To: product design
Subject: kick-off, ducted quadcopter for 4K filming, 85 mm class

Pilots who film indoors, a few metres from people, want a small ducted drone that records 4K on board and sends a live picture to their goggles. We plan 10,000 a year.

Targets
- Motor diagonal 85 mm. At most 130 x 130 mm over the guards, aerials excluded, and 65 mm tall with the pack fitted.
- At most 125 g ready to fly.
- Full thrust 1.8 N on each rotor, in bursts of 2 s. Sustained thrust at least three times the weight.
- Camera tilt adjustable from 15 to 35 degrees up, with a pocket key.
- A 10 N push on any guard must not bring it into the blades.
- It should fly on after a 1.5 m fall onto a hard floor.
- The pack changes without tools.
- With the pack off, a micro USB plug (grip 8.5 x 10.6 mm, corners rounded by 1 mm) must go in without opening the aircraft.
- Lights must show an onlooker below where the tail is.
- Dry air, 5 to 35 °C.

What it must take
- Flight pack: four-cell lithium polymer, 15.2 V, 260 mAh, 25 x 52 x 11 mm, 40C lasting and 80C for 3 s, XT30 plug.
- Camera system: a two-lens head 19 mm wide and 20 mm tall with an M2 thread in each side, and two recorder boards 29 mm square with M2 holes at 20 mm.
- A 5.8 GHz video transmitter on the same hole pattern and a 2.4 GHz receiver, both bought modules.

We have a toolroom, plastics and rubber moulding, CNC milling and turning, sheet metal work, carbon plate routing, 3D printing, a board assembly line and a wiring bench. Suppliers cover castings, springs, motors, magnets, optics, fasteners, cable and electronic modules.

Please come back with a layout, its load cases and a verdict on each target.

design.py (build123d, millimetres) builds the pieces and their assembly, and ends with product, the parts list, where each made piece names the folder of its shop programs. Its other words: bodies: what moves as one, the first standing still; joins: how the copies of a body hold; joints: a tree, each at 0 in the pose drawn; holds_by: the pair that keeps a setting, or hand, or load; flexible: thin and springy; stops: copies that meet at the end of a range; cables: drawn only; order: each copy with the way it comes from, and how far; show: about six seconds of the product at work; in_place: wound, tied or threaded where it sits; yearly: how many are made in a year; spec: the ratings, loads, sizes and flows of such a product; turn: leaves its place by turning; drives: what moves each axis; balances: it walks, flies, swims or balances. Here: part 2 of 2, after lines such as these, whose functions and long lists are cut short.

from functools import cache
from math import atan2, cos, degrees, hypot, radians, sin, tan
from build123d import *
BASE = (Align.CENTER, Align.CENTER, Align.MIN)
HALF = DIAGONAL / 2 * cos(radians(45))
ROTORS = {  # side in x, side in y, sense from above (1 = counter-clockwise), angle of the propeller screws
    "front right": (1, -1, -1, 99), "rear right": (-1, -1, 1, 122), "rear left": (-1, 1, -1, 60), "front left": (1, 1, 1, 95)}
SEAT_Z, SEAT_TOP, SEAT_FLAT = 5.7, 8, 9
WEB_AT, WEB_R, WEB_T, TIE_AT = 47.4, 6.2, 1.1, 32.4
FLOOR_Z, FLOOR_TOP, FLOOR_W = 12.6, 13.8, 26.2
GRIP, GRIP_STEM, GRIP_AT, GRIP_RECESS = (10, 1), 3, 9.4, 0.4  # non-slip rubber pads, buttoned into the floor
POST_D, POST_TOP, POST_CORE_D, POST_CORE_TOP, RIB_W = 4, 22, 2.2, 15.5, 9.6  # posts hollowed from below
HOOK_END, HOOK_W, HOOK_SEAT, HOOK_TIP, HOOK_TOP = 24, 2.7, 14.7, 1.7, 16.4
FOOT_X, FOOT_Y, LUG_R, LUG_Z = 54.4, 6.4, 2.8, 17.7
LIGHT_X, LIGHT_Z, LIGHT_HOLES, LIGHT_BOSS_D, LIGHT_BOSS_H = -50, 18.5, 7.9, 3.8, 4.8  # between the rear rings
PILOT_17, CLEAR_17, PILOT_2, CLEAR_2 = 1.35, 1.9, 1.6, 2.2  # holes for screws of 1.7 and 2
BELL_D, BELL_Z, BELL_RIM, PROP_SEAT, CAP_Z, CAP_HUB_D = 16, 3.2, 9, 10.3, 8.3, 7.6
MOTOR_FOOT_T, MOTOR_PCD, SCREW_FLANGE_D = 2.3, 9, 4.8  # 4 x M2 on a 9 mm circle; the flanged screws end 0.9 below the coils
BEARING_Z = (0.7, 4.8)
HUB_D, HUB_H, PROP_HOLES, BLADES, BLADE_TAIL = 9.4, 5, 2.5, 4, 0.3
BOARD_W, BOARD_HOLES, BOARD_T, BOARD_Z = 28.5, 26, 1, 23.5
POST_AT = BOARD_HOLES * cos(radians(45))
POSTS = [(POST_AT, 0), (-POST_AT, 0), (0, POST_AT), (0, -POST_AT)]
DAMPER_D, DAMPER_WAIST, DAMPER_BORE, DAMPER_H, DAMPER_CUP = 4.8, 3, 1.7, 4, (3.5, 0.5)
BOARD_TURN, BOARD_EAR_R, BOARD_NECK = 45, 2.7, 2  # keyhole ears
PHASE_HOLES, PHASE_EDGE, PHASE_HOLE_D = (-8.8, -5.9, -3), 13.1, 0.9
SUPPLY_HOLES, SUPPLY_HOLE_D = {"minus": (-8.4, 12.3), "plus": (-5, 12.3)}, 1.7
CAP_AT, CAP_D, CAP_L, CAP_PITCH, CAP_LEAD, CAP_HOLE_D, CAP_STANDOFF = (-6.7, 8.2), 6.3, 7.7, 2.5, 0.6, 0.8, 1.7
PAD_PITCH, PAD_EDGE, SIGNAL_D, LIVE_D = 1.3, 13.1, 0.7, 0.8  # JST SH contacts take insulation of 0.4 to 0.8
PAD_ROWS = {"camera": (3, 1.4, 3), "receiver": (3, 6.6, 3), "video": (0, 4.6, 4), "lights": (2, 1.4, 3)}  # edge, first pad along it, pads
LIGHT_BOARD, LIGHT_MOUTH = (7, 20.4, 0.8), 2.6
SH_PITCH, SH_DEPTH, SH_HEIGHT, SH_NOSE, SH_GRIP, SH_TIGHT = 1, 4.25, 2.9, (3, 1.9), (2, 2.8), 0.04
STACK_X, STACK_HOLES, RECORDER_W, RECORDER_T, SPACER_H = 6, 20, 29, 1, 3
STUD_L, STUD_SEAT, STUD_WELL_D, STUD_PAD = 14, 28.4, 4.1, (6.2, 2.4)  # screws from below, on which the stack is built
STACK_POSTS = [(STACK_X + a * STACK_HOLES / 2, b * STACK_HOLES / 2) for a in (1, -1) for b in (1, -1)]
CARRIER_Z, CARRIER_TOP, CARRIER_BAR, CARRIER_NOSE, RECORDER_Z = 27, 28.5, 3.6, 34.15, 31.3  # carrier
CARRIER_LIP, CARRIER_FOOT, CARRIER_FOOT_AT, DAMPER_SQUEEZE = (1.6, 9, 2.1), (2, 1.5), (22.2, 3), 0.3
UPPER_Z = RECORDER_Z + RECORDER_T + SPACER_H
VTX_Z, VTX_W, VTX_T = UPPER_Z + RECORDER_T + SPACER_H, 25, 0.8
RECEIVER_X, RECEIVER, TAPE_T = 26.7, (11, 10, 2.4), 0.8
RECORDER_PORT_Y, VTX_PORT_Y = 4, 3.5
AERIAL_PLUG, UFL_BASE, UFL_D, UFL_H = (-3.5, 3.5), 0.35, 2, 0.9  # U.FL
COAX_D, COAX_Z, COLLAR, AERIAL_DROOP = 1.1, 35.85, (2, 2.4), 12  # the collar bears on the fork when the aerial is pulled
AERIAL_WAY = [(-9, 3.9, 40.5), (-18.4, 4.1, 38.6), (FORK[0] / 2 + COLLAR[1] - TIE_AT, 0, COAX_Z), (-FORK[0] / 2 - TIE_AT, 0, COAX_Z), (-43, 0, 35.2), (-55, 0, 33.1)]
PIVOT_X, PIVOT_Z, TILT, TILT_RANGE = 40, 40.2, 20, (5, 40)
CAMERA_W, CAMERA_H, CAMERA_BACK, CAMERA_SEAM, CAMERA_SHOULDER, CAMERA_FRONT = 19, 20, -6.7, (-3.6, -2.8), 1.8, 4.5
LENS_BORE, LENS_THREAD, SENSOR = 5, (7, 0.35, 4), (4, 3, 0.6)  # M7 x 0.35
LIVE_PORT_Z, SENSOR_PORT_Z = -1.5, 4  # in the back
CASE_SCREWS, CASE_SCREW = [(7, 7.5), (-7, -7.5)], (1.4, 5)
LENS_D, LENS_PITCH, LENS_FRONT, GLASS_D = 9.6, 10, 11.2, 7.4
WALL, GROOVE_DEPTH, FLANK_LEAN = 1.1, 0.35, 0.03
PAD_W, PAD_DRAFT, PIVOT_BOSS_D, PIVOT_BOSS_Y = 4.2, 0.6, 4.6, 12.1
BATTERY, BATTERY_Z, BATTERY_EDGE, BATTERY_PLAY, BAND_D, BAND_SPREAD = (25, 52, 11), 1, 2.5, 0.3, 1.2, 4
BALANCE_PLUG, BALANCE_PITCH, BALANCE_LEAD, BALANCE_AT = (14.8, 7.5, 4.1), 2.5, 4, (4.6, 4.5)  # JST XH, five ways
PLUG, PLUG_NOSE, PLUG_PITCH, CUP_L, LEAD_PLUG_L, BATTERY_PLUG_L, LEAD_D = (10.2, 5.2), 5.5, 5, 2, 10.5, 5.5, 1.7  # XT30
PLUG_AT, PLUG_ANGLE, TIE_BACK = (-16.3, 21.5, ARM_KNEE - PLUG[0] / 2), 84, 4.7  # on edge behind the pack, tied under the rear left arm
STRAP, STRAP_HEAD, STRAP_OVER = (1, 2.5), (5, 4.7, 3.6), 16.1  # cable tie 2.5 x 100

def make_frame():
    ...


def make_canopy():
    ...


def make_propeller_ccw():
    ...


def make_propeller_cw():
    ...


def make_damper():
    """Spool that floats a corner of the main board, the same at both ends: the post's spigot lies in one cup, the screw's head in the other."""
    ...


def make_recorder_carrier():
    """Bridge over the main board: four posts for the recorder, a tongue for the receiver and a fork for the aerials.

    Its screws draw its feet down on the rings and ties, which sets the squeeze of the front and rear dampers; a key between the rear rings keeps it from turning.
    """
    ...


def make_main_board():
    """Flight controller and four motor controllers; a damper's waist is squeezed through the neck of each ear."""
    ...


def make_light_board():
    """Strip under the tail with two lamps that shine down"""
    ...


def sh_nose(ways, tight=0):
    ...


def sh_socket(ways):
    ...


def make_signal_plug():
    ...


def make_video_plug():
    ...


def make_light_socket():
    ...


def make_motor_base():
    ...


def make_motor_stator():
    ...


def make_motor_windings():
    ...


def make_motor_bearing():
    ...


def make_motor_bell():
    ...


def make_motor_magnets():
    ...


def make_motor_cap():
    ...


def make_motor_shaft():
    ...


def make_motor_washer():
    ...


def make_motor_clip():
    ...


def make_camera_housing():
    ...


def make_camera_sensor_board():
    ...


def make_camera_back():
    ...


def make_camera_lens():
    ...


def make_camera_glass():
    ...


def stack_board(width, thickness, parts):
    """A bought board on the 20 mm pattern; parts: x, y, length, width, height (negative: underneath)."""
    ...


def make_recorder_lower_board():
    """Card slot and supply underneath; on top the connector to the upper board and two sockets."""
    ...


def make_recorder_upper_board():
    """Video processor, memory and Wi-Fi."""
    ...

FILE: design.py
def make_recorder_switch():
    with BuildPart() as switch:
        Box(4.6, 1.9, 1.9, align=(Align.CENTER, Align.MIN, Align.MAX))
    return switch.part


def make_recorder_button():
    with BuildPart() as button:
        with Locations((0, 0, -0.95)):
            Box(2.2, 0.7, 1, align=(Align.CENTER, Align.MAX, Align.CENTER))
    return button.part


def make_video_transmitter():
    socket = (AERIAL_PLUG[0] - STACK_X, AERIAL_PLUG[1])
    with BuildPart() as transmitter:
        add(stack_board(VTX_W, VTX_T, [(1.5, 0, 12, 13, 1.8), (*socket, 2.6, 2.6, UFL_BASE)]))
        with Locations(VTX_PORT):
            add(sh_socket(4))
        with Locations((*socket, VTX_T + UFL_BASE)):
            Cylinder(UFL_D / 2, UFL_H, align=BASE)
    return transmitter.part


def make_video_aerial():
    """Sleeved dipole on its coaxial lead, with the U.FL plug."""
    plug_z = VTX_Z + VTX_T + UFL_BASE
    way = Vector(-cos(radians(AERIAL_DROOP)), 0, -sin(radians(AERIAL_DROOP)))
    with BuildPart() as dipole:
        with BuildSketch(Plane.XZ):
            Polygon((0, -0.5), (0.9, -0.5), (1.3, 0.5), (1.3, 3), (2.1, 4.2), (2.1, 14.5), (1.3, 16.5), (1.25, 26), (0.8, 26.6), (0, 26.6), align=None)
        revolve(axis=Axis.Z)
    with BuildPart() as aerial:
        with BuildLine() as lead:
            Spline((AERIAL_PLUG[0] - 1.1, AERIAL_PLUG[1], plug_z + 1.1), *AERIAL_WAY[:3], tangents=[(-1, 0, 0), (-1, 0, 0)])
            Line(*AERIAL_WAY[2:4])
            Spline(*AERIAL_WAY[3:], tangents=[(-1, 0, 0), way])
        with BuildSketch(Plane(lead.wire() @ 0, z_dir=lead.wire() % 0)):
            Circle(COAX_D / 2)
        sweep()
        with Locations(Plane(AERIAL_WAY[2], z_dir=(-1, 0, 0))):
            Cylinder(COLLAR[0] / 2, COLLAR[1], align=BASE)
        with Locations((*AERIAL_PLUG, plug_z)):
            Cylinder(UFL_D / 2 + 0.35, 1.9, align=BASE)
            Cylinder(UFL_D / 2 - 0.015, UFL_H, align=BASE, mode=Mode.SUBTRACT)
        with Locations(Plane(AERIAL_WAY[-1], z_dir=way)):
            add(dipole.part)
    return aerial.part


def make_receiver():
    with BuildPart() as receiver:
        Box(*RECEIVER, align=BASE)
        fillet(receiver.edges().filter_by(Axis.X), 0.8)
        with Locations(RECEIVER_PORT):
            add(sh_socket(3))
            add(sh_nose(3), mode=Mode.SUBTRACT)
    return receiver.part


def make_receiver_tape():
    with BuildPart() as tape:
        Box(RECEIVER[0] - 2, RECEIVER[1] - 2, TAPE_T, align=BASE)
    return tape.part


def make_grip_pad():
    """Its head's back is z = 0."""
    (d, thick), stem, groove = GRIP, GRIP_STEM / 2, FLOOR_TOP - FLOOR_Z - GRIP_RECESS
    with BuildPart() as pad:
        with BuildSketch(Plane.XZ):
            Polygon((0, -thick), (d / 2, -thick), (d / 2, 0), (stem, 0), (stem, groove), (stem + 0.5, groove), (stem - 0.5, groove + 1.8), (0, groove + 1.8), align=None)
        revolve(axis=Axis.Z)
    return pad.part


def make_capacitor():
    """Hangs on its leads under the main board, whose underside is z = 0."""
    with BuildPart() as capacitor:
        with Locations((0, 0, -CAP_STANDOFF - CAP_L)):
            Cylinder(CAP_D / 2, CAP_L, align=BASE)
        fillet(capacitor.edges().filter_by(GeomType.CIRCLE), 0.5)
        with Locations((0, 0, -CAP_STANDOFF)), GridLocations(CAP_PITCH, 0, 2, 1):
            Cylinder(CAP_LEAD / 2, CAP_STANDOFF + BOARD_T + 0.4, align=BASE)
    return capacitor.part


def make_battery():
    with BuildPart() as battery:
        Box(*BATTERY, align=BASE)
        fillet(battery.edges().filter_by(Axis.Y), BATTERY_EDGE)
        chamfer(battery.faces().filter_by(Axis.Y).edges(), 0.8)
    return battery.part


def make_balance_plug():
    """On five short leads from the pack's end, which is y = 0."""
    width, length, height = BALANCE_PLUG
    with BuildPart() as plug:
        with BuildSketch(Plane.XZ), GridLocations(BALANCE_PITCH, 0, 5, 1):
            Circle(0.6)
        extrude(amount=-BALANCE_LEAD)
        with Locations((0, BALANCE_LEAD, 0)):
            Box(width, 0.8, height, align=(Align.CENTER, Align.MIN, Align.CENTER))
            Box(width - 1.6, length, height, align=(Align.CENTER, Align.MIN, Align.CENTER))
            with Locations((0, 0, height / 2)), GridLocations(4 * BALANCE_PITCH, 0, 2, 1):  # keys
                Box(0.8, length - 1, 1.2, align=(Align.CENTER, Align.MIN, Align.CENTER))
        with BuildSketch(Plane.XZ.offset(-BALANCE_LEAD - length)), GridLocations(BALANCE_PITCH, 0, 5, 1):
            Rectangle(1, 1)
        extrude(amount=4, mode=Mode.SUBTRACT)
    return plug.part


def make_battery_band():
    """One loop, stretched to twice its length from the front hook under the battery to the rear hook and back; it lifts with 5.5 N."""
    r = BAND_D / 2
    hook, side = POST_AT + POST_D / 2 + r + 0.2, HOOK_W / 2 + r + 0.3
    front, rear = ([(s * hook, side, HOOK_SEAT + r), (s * hook, side, FLOOR_Z - 0.8), (s * (BATTERY[0] / 2 - 1.2), BAND_SPREAD, r)] for s in (1, -1))
    half = front + rear[::-1]
    loop = half + [(x, -y, z) for x, y, z in reversed(half)]
    with BuildPart() as band:
        with BuildLine() as path:
            FilletPolyline(*loop, radius=0.9, close=True)
        with BuildSketch(Plane(path.wire() @ 0, z_dir=path.wire() % 0)):
            Circle(r)
        sweep()
    return band.part


def make_cable_tie():
    """Drawn tight round the plug and over the arm, its tail cut flush."""
    (tall, wide), (thick, band), top = PLUG, STRAP, STRAP_OVER - PLUG_AT[2]
    with BuildPart() as tie:
        with BuildSketch(Plane.YZ):
            with Locations((0, -tall / 2 - thick)):
                RectangleRounded(wide + 2 * thick, tall / 2 + top + 2 * thick, thick + 0.1, align=(Align.CENTER, Align.MIN))
            Polygon((-wide / 2, -tall / 2), (wide / 2, -tall / 2), (wide / 2, top), (-wide / 2, top), align=None, mode=Mode.SUBTRACT)
        extrude(amount=band / 2, both=True)
        with BuildSketch(Plane.XZ.offset(-wide / 2 - thick)), Locations((0, -1)):
            RectangleRounded(STRAP_HEAD[1], STRAP_HEAD[0], 1)
            Rectangle(band + 0.6, 2 * thick, mode=Mode.SUBTRACT)
            Rectangle(band, thick)
        extrude(amount=thick - STRAP_HEAD[2])
    return tie.part


def xt30(length, hand):
    """Half of an XT30 pair on edge: the nose or the shroud's mouth at x = 0, the solder cups toward -x. The upper side is round, which keys it."""
    tall, wide = PLUG
    with BuildPart() as plug:
        with BuildSketch(Plane.YZ) as section:
            Rectangle(wide, tall)
            fillet(vertices().group_by(Axis.Y)[-1], 2)
        extrude(amount=-length)
        with BuildSketch(Plane.YZ):
            add(section.sketch_local)
            offset(amount=-0.7)
        extrude(amount=-hand * PLUG_NOSE, mode=Mode.SUBTRACT if hand > 0 else Mode.ADD)
        with BuildSketch(Plane.YZ.offset(-length)), GridLocations(0, PLUG_PITCH, 1, 2):
            Circle(1.4)
        extrude(amount=-CUP_L)
        with Locations((2 - length, wide / 2, 0), (2 - length, -wide / 2, 0)):  # grips
            Box(2, 0.8, 6, mode=Mode.SUBTRACT)
    return plug.part


def make_lead_plug():
    return xt30(LEAD_PLUG_L, 1)


def make_battery_plug():
    return xt30(BATTERY_PLUG_L, -1)


def make_spacer():
    with BuildPart() as spacer:
        Cylinder(2, SPACER_H, align=BASE)
        Cylinder(CLEAR_2 / 2, SPACER_H, align=BASE, mode=Mode.SUBTRACT)
    return spacer.part


def socket_screw(length):
    """ISO 4762 M2."""
    with BuildPart() as screw:
        Cylinder(1.9, 2, align=BASE)
        Cylinder(1, length, align=(Align.CENTER, Align.CENTER, Align.MAX))
        chamfer(screw.edges().group_by(Axis.Z)[-1] + screw.edges().group_by(Axis.Z)[0], 0.2)
        with BuildSketch(Plane.XY.offset(2)):
            RegularPolygon(0.75, 6, major_radius=False)
        extrude(amount=-1.1, mode=Mode.SUBTRACT)
    return screw.part


def button_screw(length, flange=0):
    """Button head M2 with a 1.3 socket; flange: its diameter, if it has one."""
    with BuildPart() as screw:
        Cylinder(1.9, 1.3, align=BASE)
        fillet(screw.edges().group_by(Axis.Z)[-1], 0.9)
        if flange:
            Cylinder(flange / 2, 0.4, align=BASE)
        Cylinder(1, length, align=(Align.CENTER, Align.CENTER, Align.MAX))
        with BuildSketch(Plane.XY.offset(1.3)):
            RegularPolygon(0.65, 6, major_radius=False)
        extrude(amount=-0.9, mode=Mode.SUBTRACT)
    return screw.part


def make_stack_nut():
    """ISO 4032 M2."""
    with BuildPart() as nut:
        with BuildSketch():
            RegularPolygon(2, 6, major_radius=False)
            Circle(1, mode=Mode.SUBTRACT)
        extrude(amount=1.6)
    return nut.part


def tapping_screw(d, length):
    """Pan head screw for plastics, cross recess."""
    head, high = 0.95 * d, 0.83 * d
    with BuildPart() as screw:
        with BuildSketch(Plane.XZ):
            Polygon((0, -length), (0.1 * d, -length), (d / 2, 0.8 * d - length), (d / 2, 0), (head, 0), (head, 0.55 * high), (0.68 * head, high), (0, high), align=None)
        revolve(axis=Axis.Z)
        with BuildSketch(Plane.XY.offset(high)):
            with PolarLocations(0, 2, 0, 180):
                Rectangle(d, 0.25 * d)
        extrude(amount=-0.5 * high, mode=Mode.SUBTRACT)
    return screw.part


# Places
SEATS = [Location((a * HALF, b * HALF, SEAT_TOP), degrees(atan2(b, a))) for a, b, _, _ in ROTORS.values()]
BELLS = [Location((a * HALF, b * HALF, SEAT_TOP), angle) for a, b, _, angle in ROTORS.values()]
HUBS = [bell * Pos(0, 0, PROP_SEAT) for bell in BELLS]
BOARD = Location((0, 0, BOARD_Z), (0, 0, BOARD_TURN))
CAMERA = Location((PIVOT_X, 0, PIVOT_Z), (0, -TILT, 0))
LENSES = [CAMERA * Location((CAMERA_FRONT, 0, s * LENS_PITCH / 2), (0, 90, 0)) for s in (1, -1)]
SWITCHES = [Pos(x, -RECORDER_W / 2, UPPER_Z) for x in (11.1, 16.6)]
PLUGS = Location(PLUG_AT, (0, 0, PLUG_ANGLE))
FLIP = Rot(180, 0, 0)
LIGHTS = Pos(LIGHT_X, 0, LIGHT_Z) * FLIP
RECORDER_PLACE, VTX_PLACE, RECEIVER_PLACE = Pos(STACK_X, 0, RECORDER_Z), Pos(STACK_X, 0, VTX_Z), Pos(RECEIVER_X, 0, CARRIER_TOP + TAPE_T)
# The mouths of the sockets, on their own pieces and then in the product
RECORDER_PORTS = [Pos(RECORDER_W / 2, s * RECORDER_PORT_Y, RECORDER_T + SH_HEIGHT / 2) for s in (-1, 1)]
CAMERA_PORT = Location((CAMERA_SEAM[0] - SH_DEPTH, 0, LIVE_PORT_Z), 180)
RECEIVER_PORT = Location((1, -RECEIVER[1] / 2, SH_HEIGHT / 2), -90)
LIGHT_PORT = Pos(LIGHT_MOUTH, 0, LIGHT_BOARD[2] + SH_HEIGHT / 2)
VTX_PORT = Pos(VTX_W / 2, VTX_PORT_Y, VTX_T + SH_HEIGHT / 2)
PORTS = {"lights": LIGHTS * LIGHT_PORT, "receiver": RECEIVER_PLACE * RECEIVER_PORT, "camera": RECORDER_PLACE * RECORDER_PORTS[0],
         "live": RECORDER_PLACE * RECORDER_PORTS[1], "head": CAMERA * CAMERA_PORT}
VIDEO_PORT = VTX_PLACE * VTX_PORT

if __name__ == "__main__":
    base, stator, windings, bearing = make_motor_base(), make_motor_stator(), make_motor_windings(), make_motor_bearing()
    bell, magnets, cap, shaft, washer, clip = make_motor_bell(), make_motor_magnets(), make_motor_cap(), make_motor_shaft(), make_motor_washer(), make_motor_clip()
    ccw, cw, damper, spacer = make_propeller_ccw(), make_propeller_cw(), make_damper(), make_spacer()
    lens, glass, switch, button = make_camera_lens(), make_camera_glass(), make_recorder_switch(), make_recorder_button()
    motor_screw, prop_screw, camera_screw = button_screw(4, SCREW_FLANGE_D), socket_screw(7), button_screw(5)
    side_screw, foot_screw, stack_screw = tapping_screw(1.7, 8), tapping_screw(2, 6.5), button_screw(STUD_L)
    case_screw, light_screw = tapping_screw(*CASE_SCREW), tapping_screw(1.7, 5)
    nut, signal_plug, grip_pad = make_stack_nut(), make_signal_plug(), make_grip_pad()
    assembly = Compound(children=[
        Location() * make_frame(),  # Frame-1
        Location() * make_canopy(),  # Canopy-1
        *[place * base for place in SEATS],  # Motor base
        *[place * stator for place in SEATS],  # Motor stator
        *[place * windings for place in SEATS],  # Motor windings
        *[place * Pos(0, 0, z) * bearing for place in SEATS for z in BEARING_Z],  # Motor bearing
        *[place * bell for place in BELLS],  # Motor bell
        *[place * magnets for place in BELLS],  # Motor magnets
        *[place * cap for place in BELLS],  # Motor cap
        *[place * shaft for place in BELLS],  # Motor shaft
        *[place * washer for place in BELLS],  # Motor washer
        *[place * clip for place in BELLS],  # Motor clip
        *[place * Rot(0, 0, 90 * k) * Pos(MOTOR_PCD / 2, 0, SEAT_Z - SEAT_TOP) * FLIP * motor_screw for place in SEATS for k in range(4)],  # Motor screw
        *[place * cw for place in HUBS[0::2]],  # Propeller CW
        *[place * ccw for place in HUBS[1::2]],  # Propeller CCW
        *[place * Pos(s * PROP_HOLES, 0, HUB_H) * prop_screw for place in HUBS for s in (1, -1)],  # Propeller screw
        LIGHTS * make_light_board(),  # Light board-1
        PORTS["lights"] * make_light_socket(),  # Light socket-1
        *[LIGHTS * Pos(0, s * LIGHT_HOLES, LIGHT_BOARD[2]) * light_screw for s in (1, -1)],  # Light screw
        BOARD * make_main_board(),  # Main board-1
        BOARD * Pos(*CAP_AT) * make_capacitor(),  # Capacitor-1
        *[Pos(x, y, POST_TOP) * damper for x, y in POSTS],  # Damper
        *[Pos(x, y, POST_TOP + DAMPER_H - DAMPER_CUP[1] - DAMPER_SQUEEZE) * side_screw for x, y in POSTS[2:]],  # Board screw
        Location() * make_recorder_carrier(),  # Recorder carrier-1
        Pos(*POSTS[0], FLOOR_Z) * FLIP * tapping_screw(1.7, 18),  # Post screw-1
        Pos(*POSTS[1], CARRIER_TOP + WALL) * tapping_screw(1.7, 12),  # Carrier screw-1
        RECORDER_PLACE * make_recorder_lower_board(),  # Recorder lower board-1
        Pos(STACK_X, 0, UPPER_Z) * make_recorder_upper_board(),  # Recorder upper board-1
        *[place * switch for place in SWITCHES],  # Recorder switch
        *[place * button for place in SWITCHES],  # Recorder button
        *[Pos(x, y, z + RECORDER_T) * spacer for z in (RECORDER_Z, UPPER_Z) for x, y in STACK_POSTS],  # Spacer
        VTX_PLACE * make_video_transmitter(),  # Video transmitter-1
        Location() * make_video_aerial(),  # Video aerial-1
        *[Pos(x, y, STUD_SEAT) * FLIP * stack_screw for x, y in STACK_POSTS],  # Stack screw
        *[Pos(x, y, VTX_Z + VTX_T) * nut for x, y in STACK_POSTS],  # Stack nut
        Pos(RECEIVER_X, 0, CARRIER_TOP) * make_receiver_tape(),  # Receiver tape-1
        RECEIVER_PLACE * make_receiver(),  # Receiver-1
        *[place * signal_plug for place in PORTS.values()],  # Signal plug
        VIDEO_PORT * make_video_plug(),  # Video plug-1
        CAMERA * make_camera_housing(),  # Camera housing-1
        CAMERA * make_camera_sensor_board(),  # Camera sensor board-1
        CAMERA * make_camera_back(),  # Camera back-1
        *[CAMERA * Location((CAMERA_BACK + CASE_SCREW[0], y, z), (0, -90, 0)) * case_screw for y, z in CASE_SCREWS],  # Camera case screw
        *[place * lens for place in LENSES],  # Camera lens
        *[place * Pos(0, 0, LENS_FRONT - CAMERA_FRONT - 1.4) * glass for place in LENSES],  # Camera glass
        *[CAMERA * Location((0, s * PIVOT_BOSS_Y, 0), (-90 * s, 0, 0)) * camera_screw for s in (1, -1)],  # Camera screw
        *[Pos(FOOT_X, s * FOOT_Y, LUG_Z) * FLIP * foot_screw for s in (1, -1)],  # Foot screw
        *[Pos(0, s * GRIP_AT, FLOOR_Z + GRIP_RECESS) * grip_pad for s in (1, -1)],  # Grip pad
        Pos(0, 0, BATTERY_Z) * make_battery(),  # Battery-1
        Pos(BALANCE_AT[0], BATTERY[1] / 2, BALANCE_AT[1]) * make_balance_plug(),  # Balance plug-1
        Location() * make_battery_band(),  # Battery band-1
        PLUGS * Pos(-TIE_BACK, 0, 0) * make_cable_tie(),  # Cable tie-1
        PLUGS * make_lead_plug(),  # Lead plug-1
        PLUGS * Rot(0, 0, 180) * make_battery_plug(),  # Battery plug-1
    ])

MOTOR = "brushless outrunner motor 1204, 5000 KV, 9 slots and 12 poles, shaft 1.5"
CAMERA_UNIT = "dual-lens 4K camera head 19 x 20, 5 to 12 V"
RECORDER = "4K recorder module 29 x 29, 5 to 12 V 2.5 W"
PACK = "lithium polymer battery pack 4S, 15.2 V 0.26 Ah, 40C, 80C burst, with JST XH balance lead"


def tapped(start, end, d=2, pitch=0.4):
    return {"male": False, "d": d, "pitch": pitch, "from": start, "to": end}


def shank(d, pitch, length):
    return {"male": True, "d": d, "pitch": pitch, "from": [0, 0, 0], "to": [0, 0, -length]}


def m2_screw(kind, length, grams, lock="thread lock patch"):
    return {"bought": f"{kind} M2x{length} with {lock}", "material": "steel", "finish": "blackened steel", "grams": grams, "threads": [shank(2, 0.4, length)]}


def named(piece, *numbers):
    return [f"{piece}-{n}" for n in numbers]


def stator_parts(n):
    return [f"Motor {part}-{n}" for part in ("base", "stator", "windings")] + named("Motor bearing", 2 * n - 1, 2 * n)


def rotor_parts(n):
    return [f"Motor {part}-{n}" for part in ("cap", "bell", "magnets", "shaft", "washer", "clip")]


def course(start, points, end):
    """Places and directions of a smooth way; start and end have their own directions."""
    way = [Vector(point) for point in (start[0], *points, end[0])]
    inner = [(b - a).normalized() + (c - b).normalized() for a, b, c in zip(way, way[1:], way[2:])]
    return [(point, Vector(direction).normalized()) for point, direction in zip(way, (start[1], *inner, end[1]))]


def wire(d, colour, way, end_on="airframe"):
    """way: (point, direction) pairs."""
    through = [["airframe", [round(v, 2) for v in point], [round(v, 3) for v in Vector(direction).normalized()]] for point, direction in way]
    through[-1][0] = end_on
    return {"d": d, "finish": colour, "through": through}


def ribbon(d, colours, start, points, end, end_on="airframe"):
    """Wires side by side, twisted evenly; start and end: the middle, the direction and the step from one wire to the next."""
    way, steps = course(start, points, end), [start[2]]
    for (_, before), (_, after) in zip(way, way[1:]):
        steps.append((steps[-1] - (before + after) * steps[-1].dot(after) / (1 + before.dot(after))).normalized() * d)
    twist = steps[-1].get_signed_angle(end[2], way[-1][1]) / (len(way) - 1)
    steps = [step.rotate(Axis((0, 0, 0), direction), k * twist) for k, (step, (_, direction)) in enumerate(zip(steps[:-1], way))] + [end[2]]
    return [wire(d, colour, [(point + step * (k - (len(colours) - 1) / 2), direction) for (point, direction), step in zip(way, steps)], end_on) for k, colour in enumerate(colours)]


def placed(place, point, *directions):
    """A point and directions in a piece's own coordinates, as they lie in the product."""
    return (place * Pos(point)).position, *[(Location((0, 0, 0), place.orientation) * Pos(direction)).position for direction in directions]


def at_edge(edge, along, out, z, *directions):
    """As placed, by an edge of the main board; directions: outward, along, up."""
    return placed(Rot(0, 0, BOARD_TURN + 90 * edge), (out, along, z), *directions)


def from_pads(row, z, outward=1):
    edge, first, count = PAD_ROWS[row]
    return at_edge(edge, first + (count - 1) * PAD_PITCH / 2, PAD_EDGE, z, (outward, 0, 0), (0, PAD_PITCH, 0))


def at_plug(port, outward=-1):
    return placed(port, (SH_GRIP[0], 0, 0), (outward, 0, 0), (0, SH_PITCH, 0))


def phase_wire(edge, k):
    """From the winding, over the pack, beside the arm and under the ring, up into the main board."""
    seat, lane, along = Rot(0, 0, 90 * edge) * Location((HALF, HALF, SEAT_TOP), -90), (1 - k) * PHASE_HOLE_D, PHASE_HOLES[k]
    return wire(PHASE_HOLE_D, BLACK, [placed(seat, (5.2, lane, 2.15), FORWARD), placed(seat, (7.8, lane, 2.15), FORWARD), placed(seat, (11.6, lane, 4.6), (1, 0, 1.2)),
                                      at_edge(edge, along / 2 - 5, 22, 15.2, (-1, 0.2, 0)), at_edge(edge, along, PHASE_EDGE, 20, UP), at_edge(edge, along, PHASE_EDGE, BOARD_Z, UP)])


def supply_wires(pole, side, colour):
    """20 AWG from the main board to its plug, and from the pack's end to the other half."""
    cup, hole = side * PLUG_PITCH / 2, placed(BOARD, SUPPLY_HOLES[pole], DOWN)
    pack = (PACK_LEADS_X, BATTERY[1] / 2, PLUG_AT[2] + cup), (0, 1, 0)
    loop = [placed(Location((PACK_LEADS_X - PACK_LOOP_R, PACK_LOOP_Y, PLUG_AT[2] + cup), angle), (PACK_LOOP_R, 0, 0), (0, 1, 0)) for angle in range(0, 180, 45)]
    return [wire(LEAD_D, colour, course(hole, WAYS[pole], placed(PLUGS, (-LEAD_PLUG_L - CUP_L, 0, cup), (1, 0, -0.6)))),
            wire(LEAD_D, colour, [pack, *loop, placed(PLUGS, (BATTERY_PLUG_L + CUP_L, 0, cup), (-1, 0, 0))])]


def signal_wires():
    """Ground, 5 V and signal, in that order on the pads and in the plugs. The live lead is long enough to be plugged while the canopy is lifted."""
    d, three = SIGNAL_D, (BLACK, RED, YELLOW)
    on_top, underneath = BOARD_Z + BOARD_T + d / 2, BOARD_Z - d / 2
    return [*ribbon(d, three, from_pads("camera", on_top), WAYS["camera"], at_plug(PORTS["camera"])),
            *ribbon(d, three, from_pads("receiver", on_top), WAYS["receiver"], at_plug(PORTS["receiver"])),
            *ribbon(d, three, from_pads("lights", underneath, -1), WAYS["lights"], at_plug(PORTS["lights"])),
            *ribbon(d, (*three, WHITE), from_pads("video", on_top), WAYS["video"], at_plug(VIDEO_PORT)),
            *ribbon(LIVE_D, three, at_plug(PORTS["live"], 1), WAYS["live"], at_plug(PORTS["head"]), "camera")]


# Where the leads lie
PACK_LEADS_X, PACK_LOOP_Y, PACK_LOOP_R = -4.2, 28.4, 5.65
WAYS = {
    "plus": [(-12.8, 5.2, 20.6), (-17, 6.2, 11.8)],
    "minus": [(-15.8, 3.4, 18), (-17.6, 4.4, 12.2), (-18, 6.4, 6.4)],
    "camera": [(12.2, -14.2, 27.6), (20.4, -14.8, 34.4), (26.2, -8, 33.8)],
    "receiver": [(19.8, -7, 26.4), (23.8, -10.4, 30)],
    "lights": [(-6.8, -7.2, 21.4), (-9.8, -5.6, 18.4), (-18.6, -4.6, 15), (-30.4, -1.6, 16.4)],
    "video": [(11.6, 16.2, 32.4), (22.2, 11, 34.4), (24.2, 5.6, 38.4)],
    "live": [(27, 2.2, 33.6), (29.8, -2.8, 33.8), (28.6, -9.6, 36.2), (24.8, -10.8, 43), (23, 0.2, 48.6), (24.2, 5.6, 43.4), (26.8, 1.8, 36)],
}
BLACK, RED, YELLOW, WHITE, GREY = "black rubber", "#d8303c plastic", "#e0cc22 plastic", "white plastic", "#77777b plastic"
PROPELLERS = ["Propeller CW-1", "Propeller CCW-1", "Propeller CW-2", "Propeller CCW-2"]
HEAD = ["Camera housing-1", "Camera sensor board-1", "Camera back-1", *named("Camera case screw", 1, 2), *named("Camera lens", 1, 2), *named("Camera glass", 1, 2)]
SOCKETS = ["Light socket-1", "Receiver-1", "Recorder lower board-1", "Recorder lower board-1", "Camera back-1"]
UP, DOWN, FORWARD = [0, 0, 1], [0, 0, -1], [1, 0, 0]

product = {
    "name": "Cinewhoop FPV quadcopter, 85 mm ducted drone with 4K camera",
    "yearly": 10000,
    "balances": True,
    "pieces": {
        "Frame": {"folder": "frame", "material": "PP", "finish": "#2a2b30 plastic"},
        "Canopy": {"folder": "canopy", "material": "PP", "finish": "#35363a plastic"},
        "Propeller CW": {"folder": "propeller_cw", "material": "PC", "finish": "#1c9ee0 plastic"},
        "Propeller CCW": {"folder": "propeller_ccw", "material": "PC", "finish": "#1c9ee0 plastic"},
        "Damper": {"folder": "damper", "material": "silicone", "finish": "#e23a34 plastic"},
        "Recorder carrier": {"folder": "recorder_carrier", "material": "ABS", "finish": "black plastic",
                             "threads": [tapped([x, y, STUD_SEAT], [x, y, RECORDER_Z]) for x, y in STACK_POSTS]},
        "Main board": {"folder": "main_board", "material": "FR4", "finish": "#4b2a63 plastic"},
        "Light board": {"folder": "light_board", "material": "FR4", "finish": "black plastic"},
        "Motor base": {"bought": MOTOR, "material": "aluminium 7075", "finish": "#3f7d32 paint", "grams": 0.7,
                       "threads": [tapped([x, y, 0], [x, y, MOTOR_FOOT_T]) for s in (MOTOR_PCD / 2, -MOTOR_PCD / 2) for x, y in ((s, 0), (0, s))]},
        "Motor stator": {"bought": MOTOR, "material": "electrical steel", "finish": "steel", "grams": 1.1},
        "Motor windings": {"bought": MOTOR, "material": "copper", "finish": "copper", "grams": 0.7},
        "Motor bearing": {"bought": MOTOR, "material": "bearing steel", "finish": "steel", "grams": 0.2},
        "Motor bell": {"bought": MOTOR, "material": "steel", "finish": "#a42cb4 paint", "grams": 0.9},
        "Motor magnets": {"bought": MOTOR, "material": "neodymium N52H", "finish": "nickel", "grams": 1.3},
        "Motor cap": {"bought": MOTOR, "material": "aluminium 7075", "finish": "#4c9a32 paint", "grams": 0.35,
                      "threads": [tapped([x, 0, PROP_SEAT], [x, 0, CAP_Z]) for x in (PROP_HOLES, -PROP_HOLES)]},
        "Motor shaft": {"bought": MOTOR, "material": "hardened steel", "finish": "steel", "grams": 0.32},
        "Motor washer": {"bought": MOTOR, "material": "brass", "finish": "brass", "grams": 0.01},
        "Motor clip": {"bought": MOTOR, "material": "spring steel", "finish": "blackened steel", "grams": 0.02},
        "Camera housing": {"bought": CAMERA_UNIT, "material": "aluminium", "finish": "#2b7fd4 paint", "grams": 2.6,
                           "threads": [tapped([0, s * CAMERA_W / 2, 0], [0, s * (CAMERA_W / 2 - 3.5), 0]) for s in (1, -1)]
                           + [tapped([CAMERA_SEAM[1], y, z], [CAMERA_SEAM[1] + 3.2, y, z], CASE_SCREW[0], 0.3) for y, z in CASE_SCREWS]
                           + [tapped([CAMERA_FRONT, 0, z], [CAMERA_SEAM[1], 0, z], *LENS_THREAD[:2]) for z in (LENS_PITCH / 2, -LENS_PITCH / 2)]},
        "Camera sensor board": {"bought": CAMERA_UNIT, "material": "FR4", "finish": "#a89878 paint", "grams": 0.9},
        "Camera back": {"bought": CAMERA_UNIT, "material": "aluminium", "finish": "#2b7fd4 paint", "grams": 1.5},
        "Camera case screw": {"bought": CAMERA_UNIT, "material": "steel", "finish": "nickel", "grams": 0.08, "threads": [shank(CASE_SCREW[0], 0.3, CASE_SCREW[1])]},
        "Camera lens": {"bought": CAMERA_UNIT, "material": "aluminium", "finish": "#26262a paint", "grams": 1.3, "threads": [shank(*LENS_THREAD)]},
        "Camera glass": {"bought": CAMERA_UNIT, "material": "glass", "finish": "#120c1c plastic", "grams": 0.2},
        "Recorder lower board": {"bought": RECORDER, "material": "FR4", "finish": "#8a6a2c paint", "grams": 4.6},
        "Recorder upper board": {"bought": RECORDER, "material": "FR4", "finish": "#23262a paint", "grams": 4.8},
        "Recorder switch": {"bought": RECORDER, "material": "steel", "finish": "nickel", "grams": 0.05},
        "Recorder button": {"bought": RECORDER, "material": "PA6", "finish": "black plastic", "grams": 0.01},
        "Video transmitter": {"bought": "5.8 GHz video transmitter module, 25 to 200 mW, 5 V 1.6 W", "material": "FR4", "finish": "#1f3326 paint", "grams": 2},
        "Video aerial": {"bought": "5.8 GHz sleeved dipole antenna on 1.13 coaxial cable with U.FL plug", "material": "copper and polyolefin", "finish": "#4a4a4e plastic", "grams": 0.8},
        "Receiver": {"bought": "2.4 GHz radio receiver module, sleeved, 5 V 0.15 W", "material": "FR4", "finish": "#1d2b24 plastic", "grams": 0.9},
        "Receiver tape": {"bought": "double-sided foam tape pad 9 x 8 x 0.8", "material": "foam", "finish": "grey plastic", "grams": 0.03},
        "Signal plug": {"bought": "JST SH plug, 3 ways, 1 A", "material": "PA6 and bronze", "finish": "white plastic", "grams": 0.05},
        "Video plug": {"bought": "JST SH plug, 4 ways, 1 A", "material": "PA6 and bronze", "finish": "white plastic", "grams": 0.06},
        "Light socket": {"bought": "JST SH socket SM03B-SRSS-TB, 3 ways, 1 A", "material": "PA6 and bronze", "finish": "#e6dcc0 plastic", "grams": 0.08},
        "Grip pad": {"bought": "push-in rubber bumper, flat head 10 x 1, for a 3 mm hole", "material": "rubber", "finish": "black rubber", "grams": 0.12},
        "Cable tie": {"bought": "cable tie 2.5 x 100, nylon, 80 N", "material": "pa66", "finish": "black plastic", "grams": 0.15, "flexible": True},
        "Capacitor": {"bought": "low-ESR electrolytic capacitor 100 uF 35 V, radial 6.3 x 7.7", "material": "aluminium", "finish": "black plastic", "grams": 0.45},
        "Battery": {"bought": PACK, "material": "lithium polymer in shrink film", "finish": "black plastic", "grams": 30.3},
        "Balance plug": {"bought": PACK, "material": "PA6 and bronze", "finish": "white plastic", "grams": 0.6},
        "Battery plug": {"bought": "XT30 connector, female, 30 A", "material": "PA6 and brass", "finish": "#e8c21c plastic", "grams": 0.7},
        "Lead plug": {"bought": "XT30 connector, male, 30 A", "material": "PA6 and brass", "finish": "#e8c21c plastic", "grams": 0.8},
        "Battery band": {"bought": "rubber band, round cord 1.7, 20 across unstretched", "material": "rubber", "finish": "black rubber", "grams": 0.2},
        "Spacer": {"bought": "round spacer M2 x 3, bore 2.2, outside 4, nylon", "material": "PA6", "finish": "#c8402c plastic", "grams": 0.03},
        "Motor screw": m2_screw("flanged button head socket screw", 4, 0.18),
        "Propeller screw": m2_screw("socket cap screw", 7, 0.28, "nylon patch"),
        "Camera screw": m2_screw("button head socket screw", 5, 0.18),
        "Board screw": {"bought": "TAPPING 1.7x8", "finish": "blackened steel"},
        "Post screw": {"bought": "TAPPING 1.7x18", "finish": "blackened steel"},
        "Carrier screw": {"bought": "TAPPING 1.7x12", "finish": "blackened steel"},
        "Light screw": {"bought": "TAPPING 1.7x5", "finish": "blackened steel"},
        "Foot screw": {"bought": "TAPPING 2x6.5", "finish": "blackened steel"},
        "Stack screw": m2_screw("button head socket screw", STUD_L, 0.36, "nylon patch"),
        "Stack nut": {"bought": "ISO4032 M2", "finish": "blackened steel"},
    },
    "bodies": {
        "airframe": ["Frame-1"],
        **{f"{name} rotor": [*rotor_parts(n), PROPELLERS[n - 1], *named("Propeller screw", 2 * n - 1, 2 * n)] for n, name in enumerate(ROTORS, 1)},
        "camera": [*HEAD, *named("Camera screw", 1, 2), "Signal plug-5"],
    },
    "joins": [
        ["Receiver tape-1", "Recorder carrier-1", "glue"], ["Receiver-1", "Receiver tape-1", "glue"],
        *[[pad, "Frame-1", "snap"] for pad in named("Grip pad", 1, 2)],
        ["Capacitor-1", "Main board-1", "solder"], ["Light socket-1", "Light board-1", "solder"],
        ["Cable tie-1", "Frame-1", "tie"], ["Cable tie-1", "Lead plug-1", "tie"], ["Video aerial-1", "Recorder carrier-1", "snap"],
        *[[f"Signal plug-{n}", socket, "press"] for n, socket in enumerate(SOCKETS, 1)], ["Video plug-1", "Video transmitter-1", "press"],  # friction locks
        ["Video aerial-1", "Video transmitter-1", "press"],  # a U.FL plug snaps on by a spring ring
        ["Battery plug-1", "Lead plug-1", "press"],  # the XT30 pair holds by its sprung contacts and pulls apart by hand
    ],
    "joints": [
        *[{"name": f"{name} propeller", "type": "hinge", "on": "airframe", "moves": f"{name} rotor", "at": [a * HALF, b * HALF, SEAT_TOP], "axis": [0, 0, sense]}
          for name, (a, b, sense, _) in ROTORS.items()],
        {"name": "camera tilt", "type": "hinge", "on": "airframe", "moves": "camera", "at": [PIVOT_X, 0, PIVOT_Z], "axis": [0, -1, 0],
         "range": [angle - TILT for angle in TILT_RANGE], "holds_by": ["Camera screw-1", "Canopy-1"]},
    ],
    "stops": [{"joint": "camera tilt", "at": angle - TILT, "between": pair}
              for angle, pair in zip(TILT_RANGE, (["Camera back-1", "Recorder carrier-1"], ["Camera lens-1", "Canopy-1"]))],
    # 1.9 mN m for each ampere in the winding. Peak is the controller's 12 A, while one rotor speeds up; the lasting 3.7 A is an estimate.
    # The pack gives the winding's current times the duty, and in all about 2 A in a hover, 10 A with 1.15 N on each rotor and 19 A with 1.8 N (10 mN m, 50,000 rpm).
    "drives": [{"joint": f"{name} propeller", "by": [f"Motor stator-{n}", f"Motor magnets-{n}"], "rated": 0.007, "peak": 0.023, "speed": 300000}
               for n, name in enumerate(ROTORS, 1)],

    # Rails: VBAT from the pack through the XT30 pair and 20 AWG leads, 15.2 V; 5 V 2 A from the main board's converter; 3.3 V 0.5 A on the board.
    # The main board reads the pack's current on its shunts and holds it to 20.8 A for 3 s and to 10.4 A after that, by taking back the throttle.
    # Motors: a 12 A three-phase bridge with a gate driver each on the main board, three soldered 26 AWG PTFE leads. The motion sensor (gyroscope and accelerometer) and the voltage, current and temperature sensors are on that board.
    # A switch on the board takes the 5 V from recorder, camera, transmitter and lights when it is too hot and the rotors stand still.
    # On 5 V, with 30 AWG leads: recorder and camera 0.5 A (video to the overlay), transmitter 0.32 A (video, control), receiver 0.03 A (serial), lights 0.17 A (data).
    # No stop button: the radio disarms the motors, and the XT30 pair cuts the supply.
    # Each of these leads is soldered to the main board and ends in a keyed plug.
    # The pack has no fuse or guard of its own, as flight packs have none; it is charged off the aircraft, cell by cell through its balance plug.
    "cables": [
        *[phase_wire(edge, k) for edge in range(4) for k in range(3)],
        *supply_wires("plus", 1, RED), *supply_wires("minus", -1, BLACK),
        *signal_wires(),
        # Micro-coaxial bundle from the recorder to the 4K sensor, with a loop that lets the canopy lift off; and the receiver's aerial
        wire(1.2, BLACK, [((STACK_X + 13.75, 0, UPPER_Z + RECORDER_T + 0.6), FORWARD), ((25, -2.4, 41.6), (0, -0.4, 1)), ((16, -5.6, 46.6), (-1, 0, 0)), ((10.6, 0, 46), (0, 1, 0)),
             ((16, 5.4, 46.4), FORWARD), placed(CAMERA, (CAMERA_BACK + 1, 0, SENSOR_PORT_Z), FORWARD)], "camera"),
        wire(0.8, GREY, [((RECEIVER_X - RECEIVER[0] / 2, -2.6, 30.4), (-1, 0, 0)), ((-6, -2.6, 30.4), (-1, 0, 0)), ((-POST_AT, -3.7, 32.5), (-1, 0, 0.2)),
             ((-TIE_AT, 0, COAX_Z - 1.5), (-1, 0, 0)), ((-42, -1.3, 34.3), (-1, -0.1, 0)), ((-52, -1.2, 35.6), (-1, 0.05, 0.15)), ((-70.6, 0, 38.7), (-1, 0, 0.05))]),
    ],
    "order": [
        {"put": ["Frame-1"]},
        *[{"put": stator_parts(n) + rotor_parts(n), "from": UP, "travel": 25} for n in range(1, 5)],
        {"put": named("Motor screw", *range(1, 17)), "from": DOWN, "travel": 10},
        {"put": named("Grip pad", 1, 2), "from": DOWN, "travel": 8},
        {"group": "lights", "steps": [{"put": ["Light board-1"]}, {"put": ["Light socket-1"], "from": DOWN, "travel": 5}]},
        {"put": ["@lights"], "from": DOWN, "travel": 15},
        {"put": named("Light screw", 1, 2), "from": DOWN, "travel": 10},
        # On the bench the capacitor and the four signal leads, with their plugs, are soldered to the main board
        {"group": "main board", "steps": [
            {"put": ["Main board-1"]},
            {"put": ["Capacitor-1"], "from": DOWN, "travel": 8},
            *[{"put": [f"Damper-{n}"], "from": [x / POST_AT, y / POST_AT, 0], "travel": 8} for n, (x, y) in enumerate(POSTS, 1)]]},
        {"put": ["@main board"], "from": UP, "travel": 15},
        {"put": named("Board screw", 1, 2), "from": UP, "travel": 12},
        # While the board lies open, the motors' and the plug's leads are pushed up through its holes and soldered on top
        {"put": ["Lead plug-1"], "from": DOWN, "travel": 14},
        {"put": ["Cable tie-1"], "in_place": "tied"},
        {"group": "recorder", "steps": [
            {"put": ["Recorder carrier-1"]},
            {"put": named("Stack screw", 1, 2, 3, 4), "from": DOWN, "travel": 16},
            {"put": ["Receiver tape-1"], "from": UP, "travel": 8},
            {"put": ["Receiver-1"], "from": UP, "travel": 8},
            {"put": ["Recorder lower board-1"], "from": UP, "travel": 15},
            {"put": named("Spacer", 1, 2, 3, 4), "from": UP, "travel": 12},
            {"put": ["Recorder upper board-1", *named("Recorder switch", 1, 2), *named("Recorder button", 1, 2)], "from": UP, "travel": 12},
            {"put": named("Spacer", 5, 6, 7, 8), "from": UP, "travel": 8},
            {"put": ["Video transmitter-1"], "from": UP, "travel": 8},
            {"put": named("Stack nut", 1, 2, 3, 4), "from": UP, "travel": 6},
            {"put": ["Video aerial-1"], "from": UP, "travel": 15}]},
        {"put": ["@recorder"], "from": UP, "travel": 15},
        {"put": ["Post screw-1"], "from": DOWN, "travel": 22},
        {"put": ["Signal plug-1"], "from": FORWARD, "travel": 4},
        {"put": ["Signal plug-2"], "from": [0, -1, 0], "travel": 6},
        {"put": [*named("Signal plug", 3, 4), "Video plug-1"], "from": FORWARD, "travel": 6},
        {"group": "canopy", "steps": [
            {"put": ["Canopy-1"]},
            {"put": HEAD, "path": [[-7, 0, -2.5], [0, 0, -35]]},
            {"put": ["Camera screw-1"], "from": [0, 1, 0], "travel": 10},
            {"put": ["Camera screw-2"], "from": [0, -1, 0], "travel": 10},
            {"put": ["Signal plug-5"], "from": [-cos(radians(TILT)), 0, -sin(radians(TILT))], "travel": 6}]},
        {"put": ["@canopy"], "from": UP, "travel": 35},
        {"put": named("Foot screw", 1, 2), "from": DOWN, "travel": 12},
        {"put": ["Carrier screw-1"], "from": UP, "travel": 30},
        *[{"put": [propeller], "turn": {"at": [a * HALF, b * HALF, 0], "axis": UP, "angle": 70 - angle}, "path": [[0, 0, 5], [6 * a, 6 * b, 1.5], [15 * a, 15 * b, 6]]}
          for propeller, (a, b, _, angle) in zip(PROPELLERS, ROTORS.values())],
        {"put": named("Propeller screw", *range(1, 9)), "from": UP, "travel": 10},
        {"put": ["Battery-1", "Balance plug-1"], "from": DOWN, "travel": 15},
        {"put": ["Battery band-1"], "in_place": "wound"},  # stretched over its two hooks by hand
        {"put": ["Battery plug-1"], "from": [cos(radians(PLUG_ANGLE)), sin(radians(PLUG_ANGLE)), 0], "travel": 6},  # the pack comes with this plug on its leads
    ],
    "show": [
        {"move": {"camera tilt": 15}, "seconds": 1},
        {"light": True, "seconds": 0.5},
        {"move": {f"{name} propeller": 2880 for name in ROTORS}, "seconds": 4, "steady": True},
        {"move": {"camera tilt": -5}, "seconds": 1},
    ],
    "spec": {"size": [None, 119.4, 56], "grams": 113.9, "volts": 15.2,  # with the 260 mAh pack
             "loads": [{"on": propeller, "newtons": 1.8, "way": UP} for propeller in PROPELLERS]},  # full thrust
}
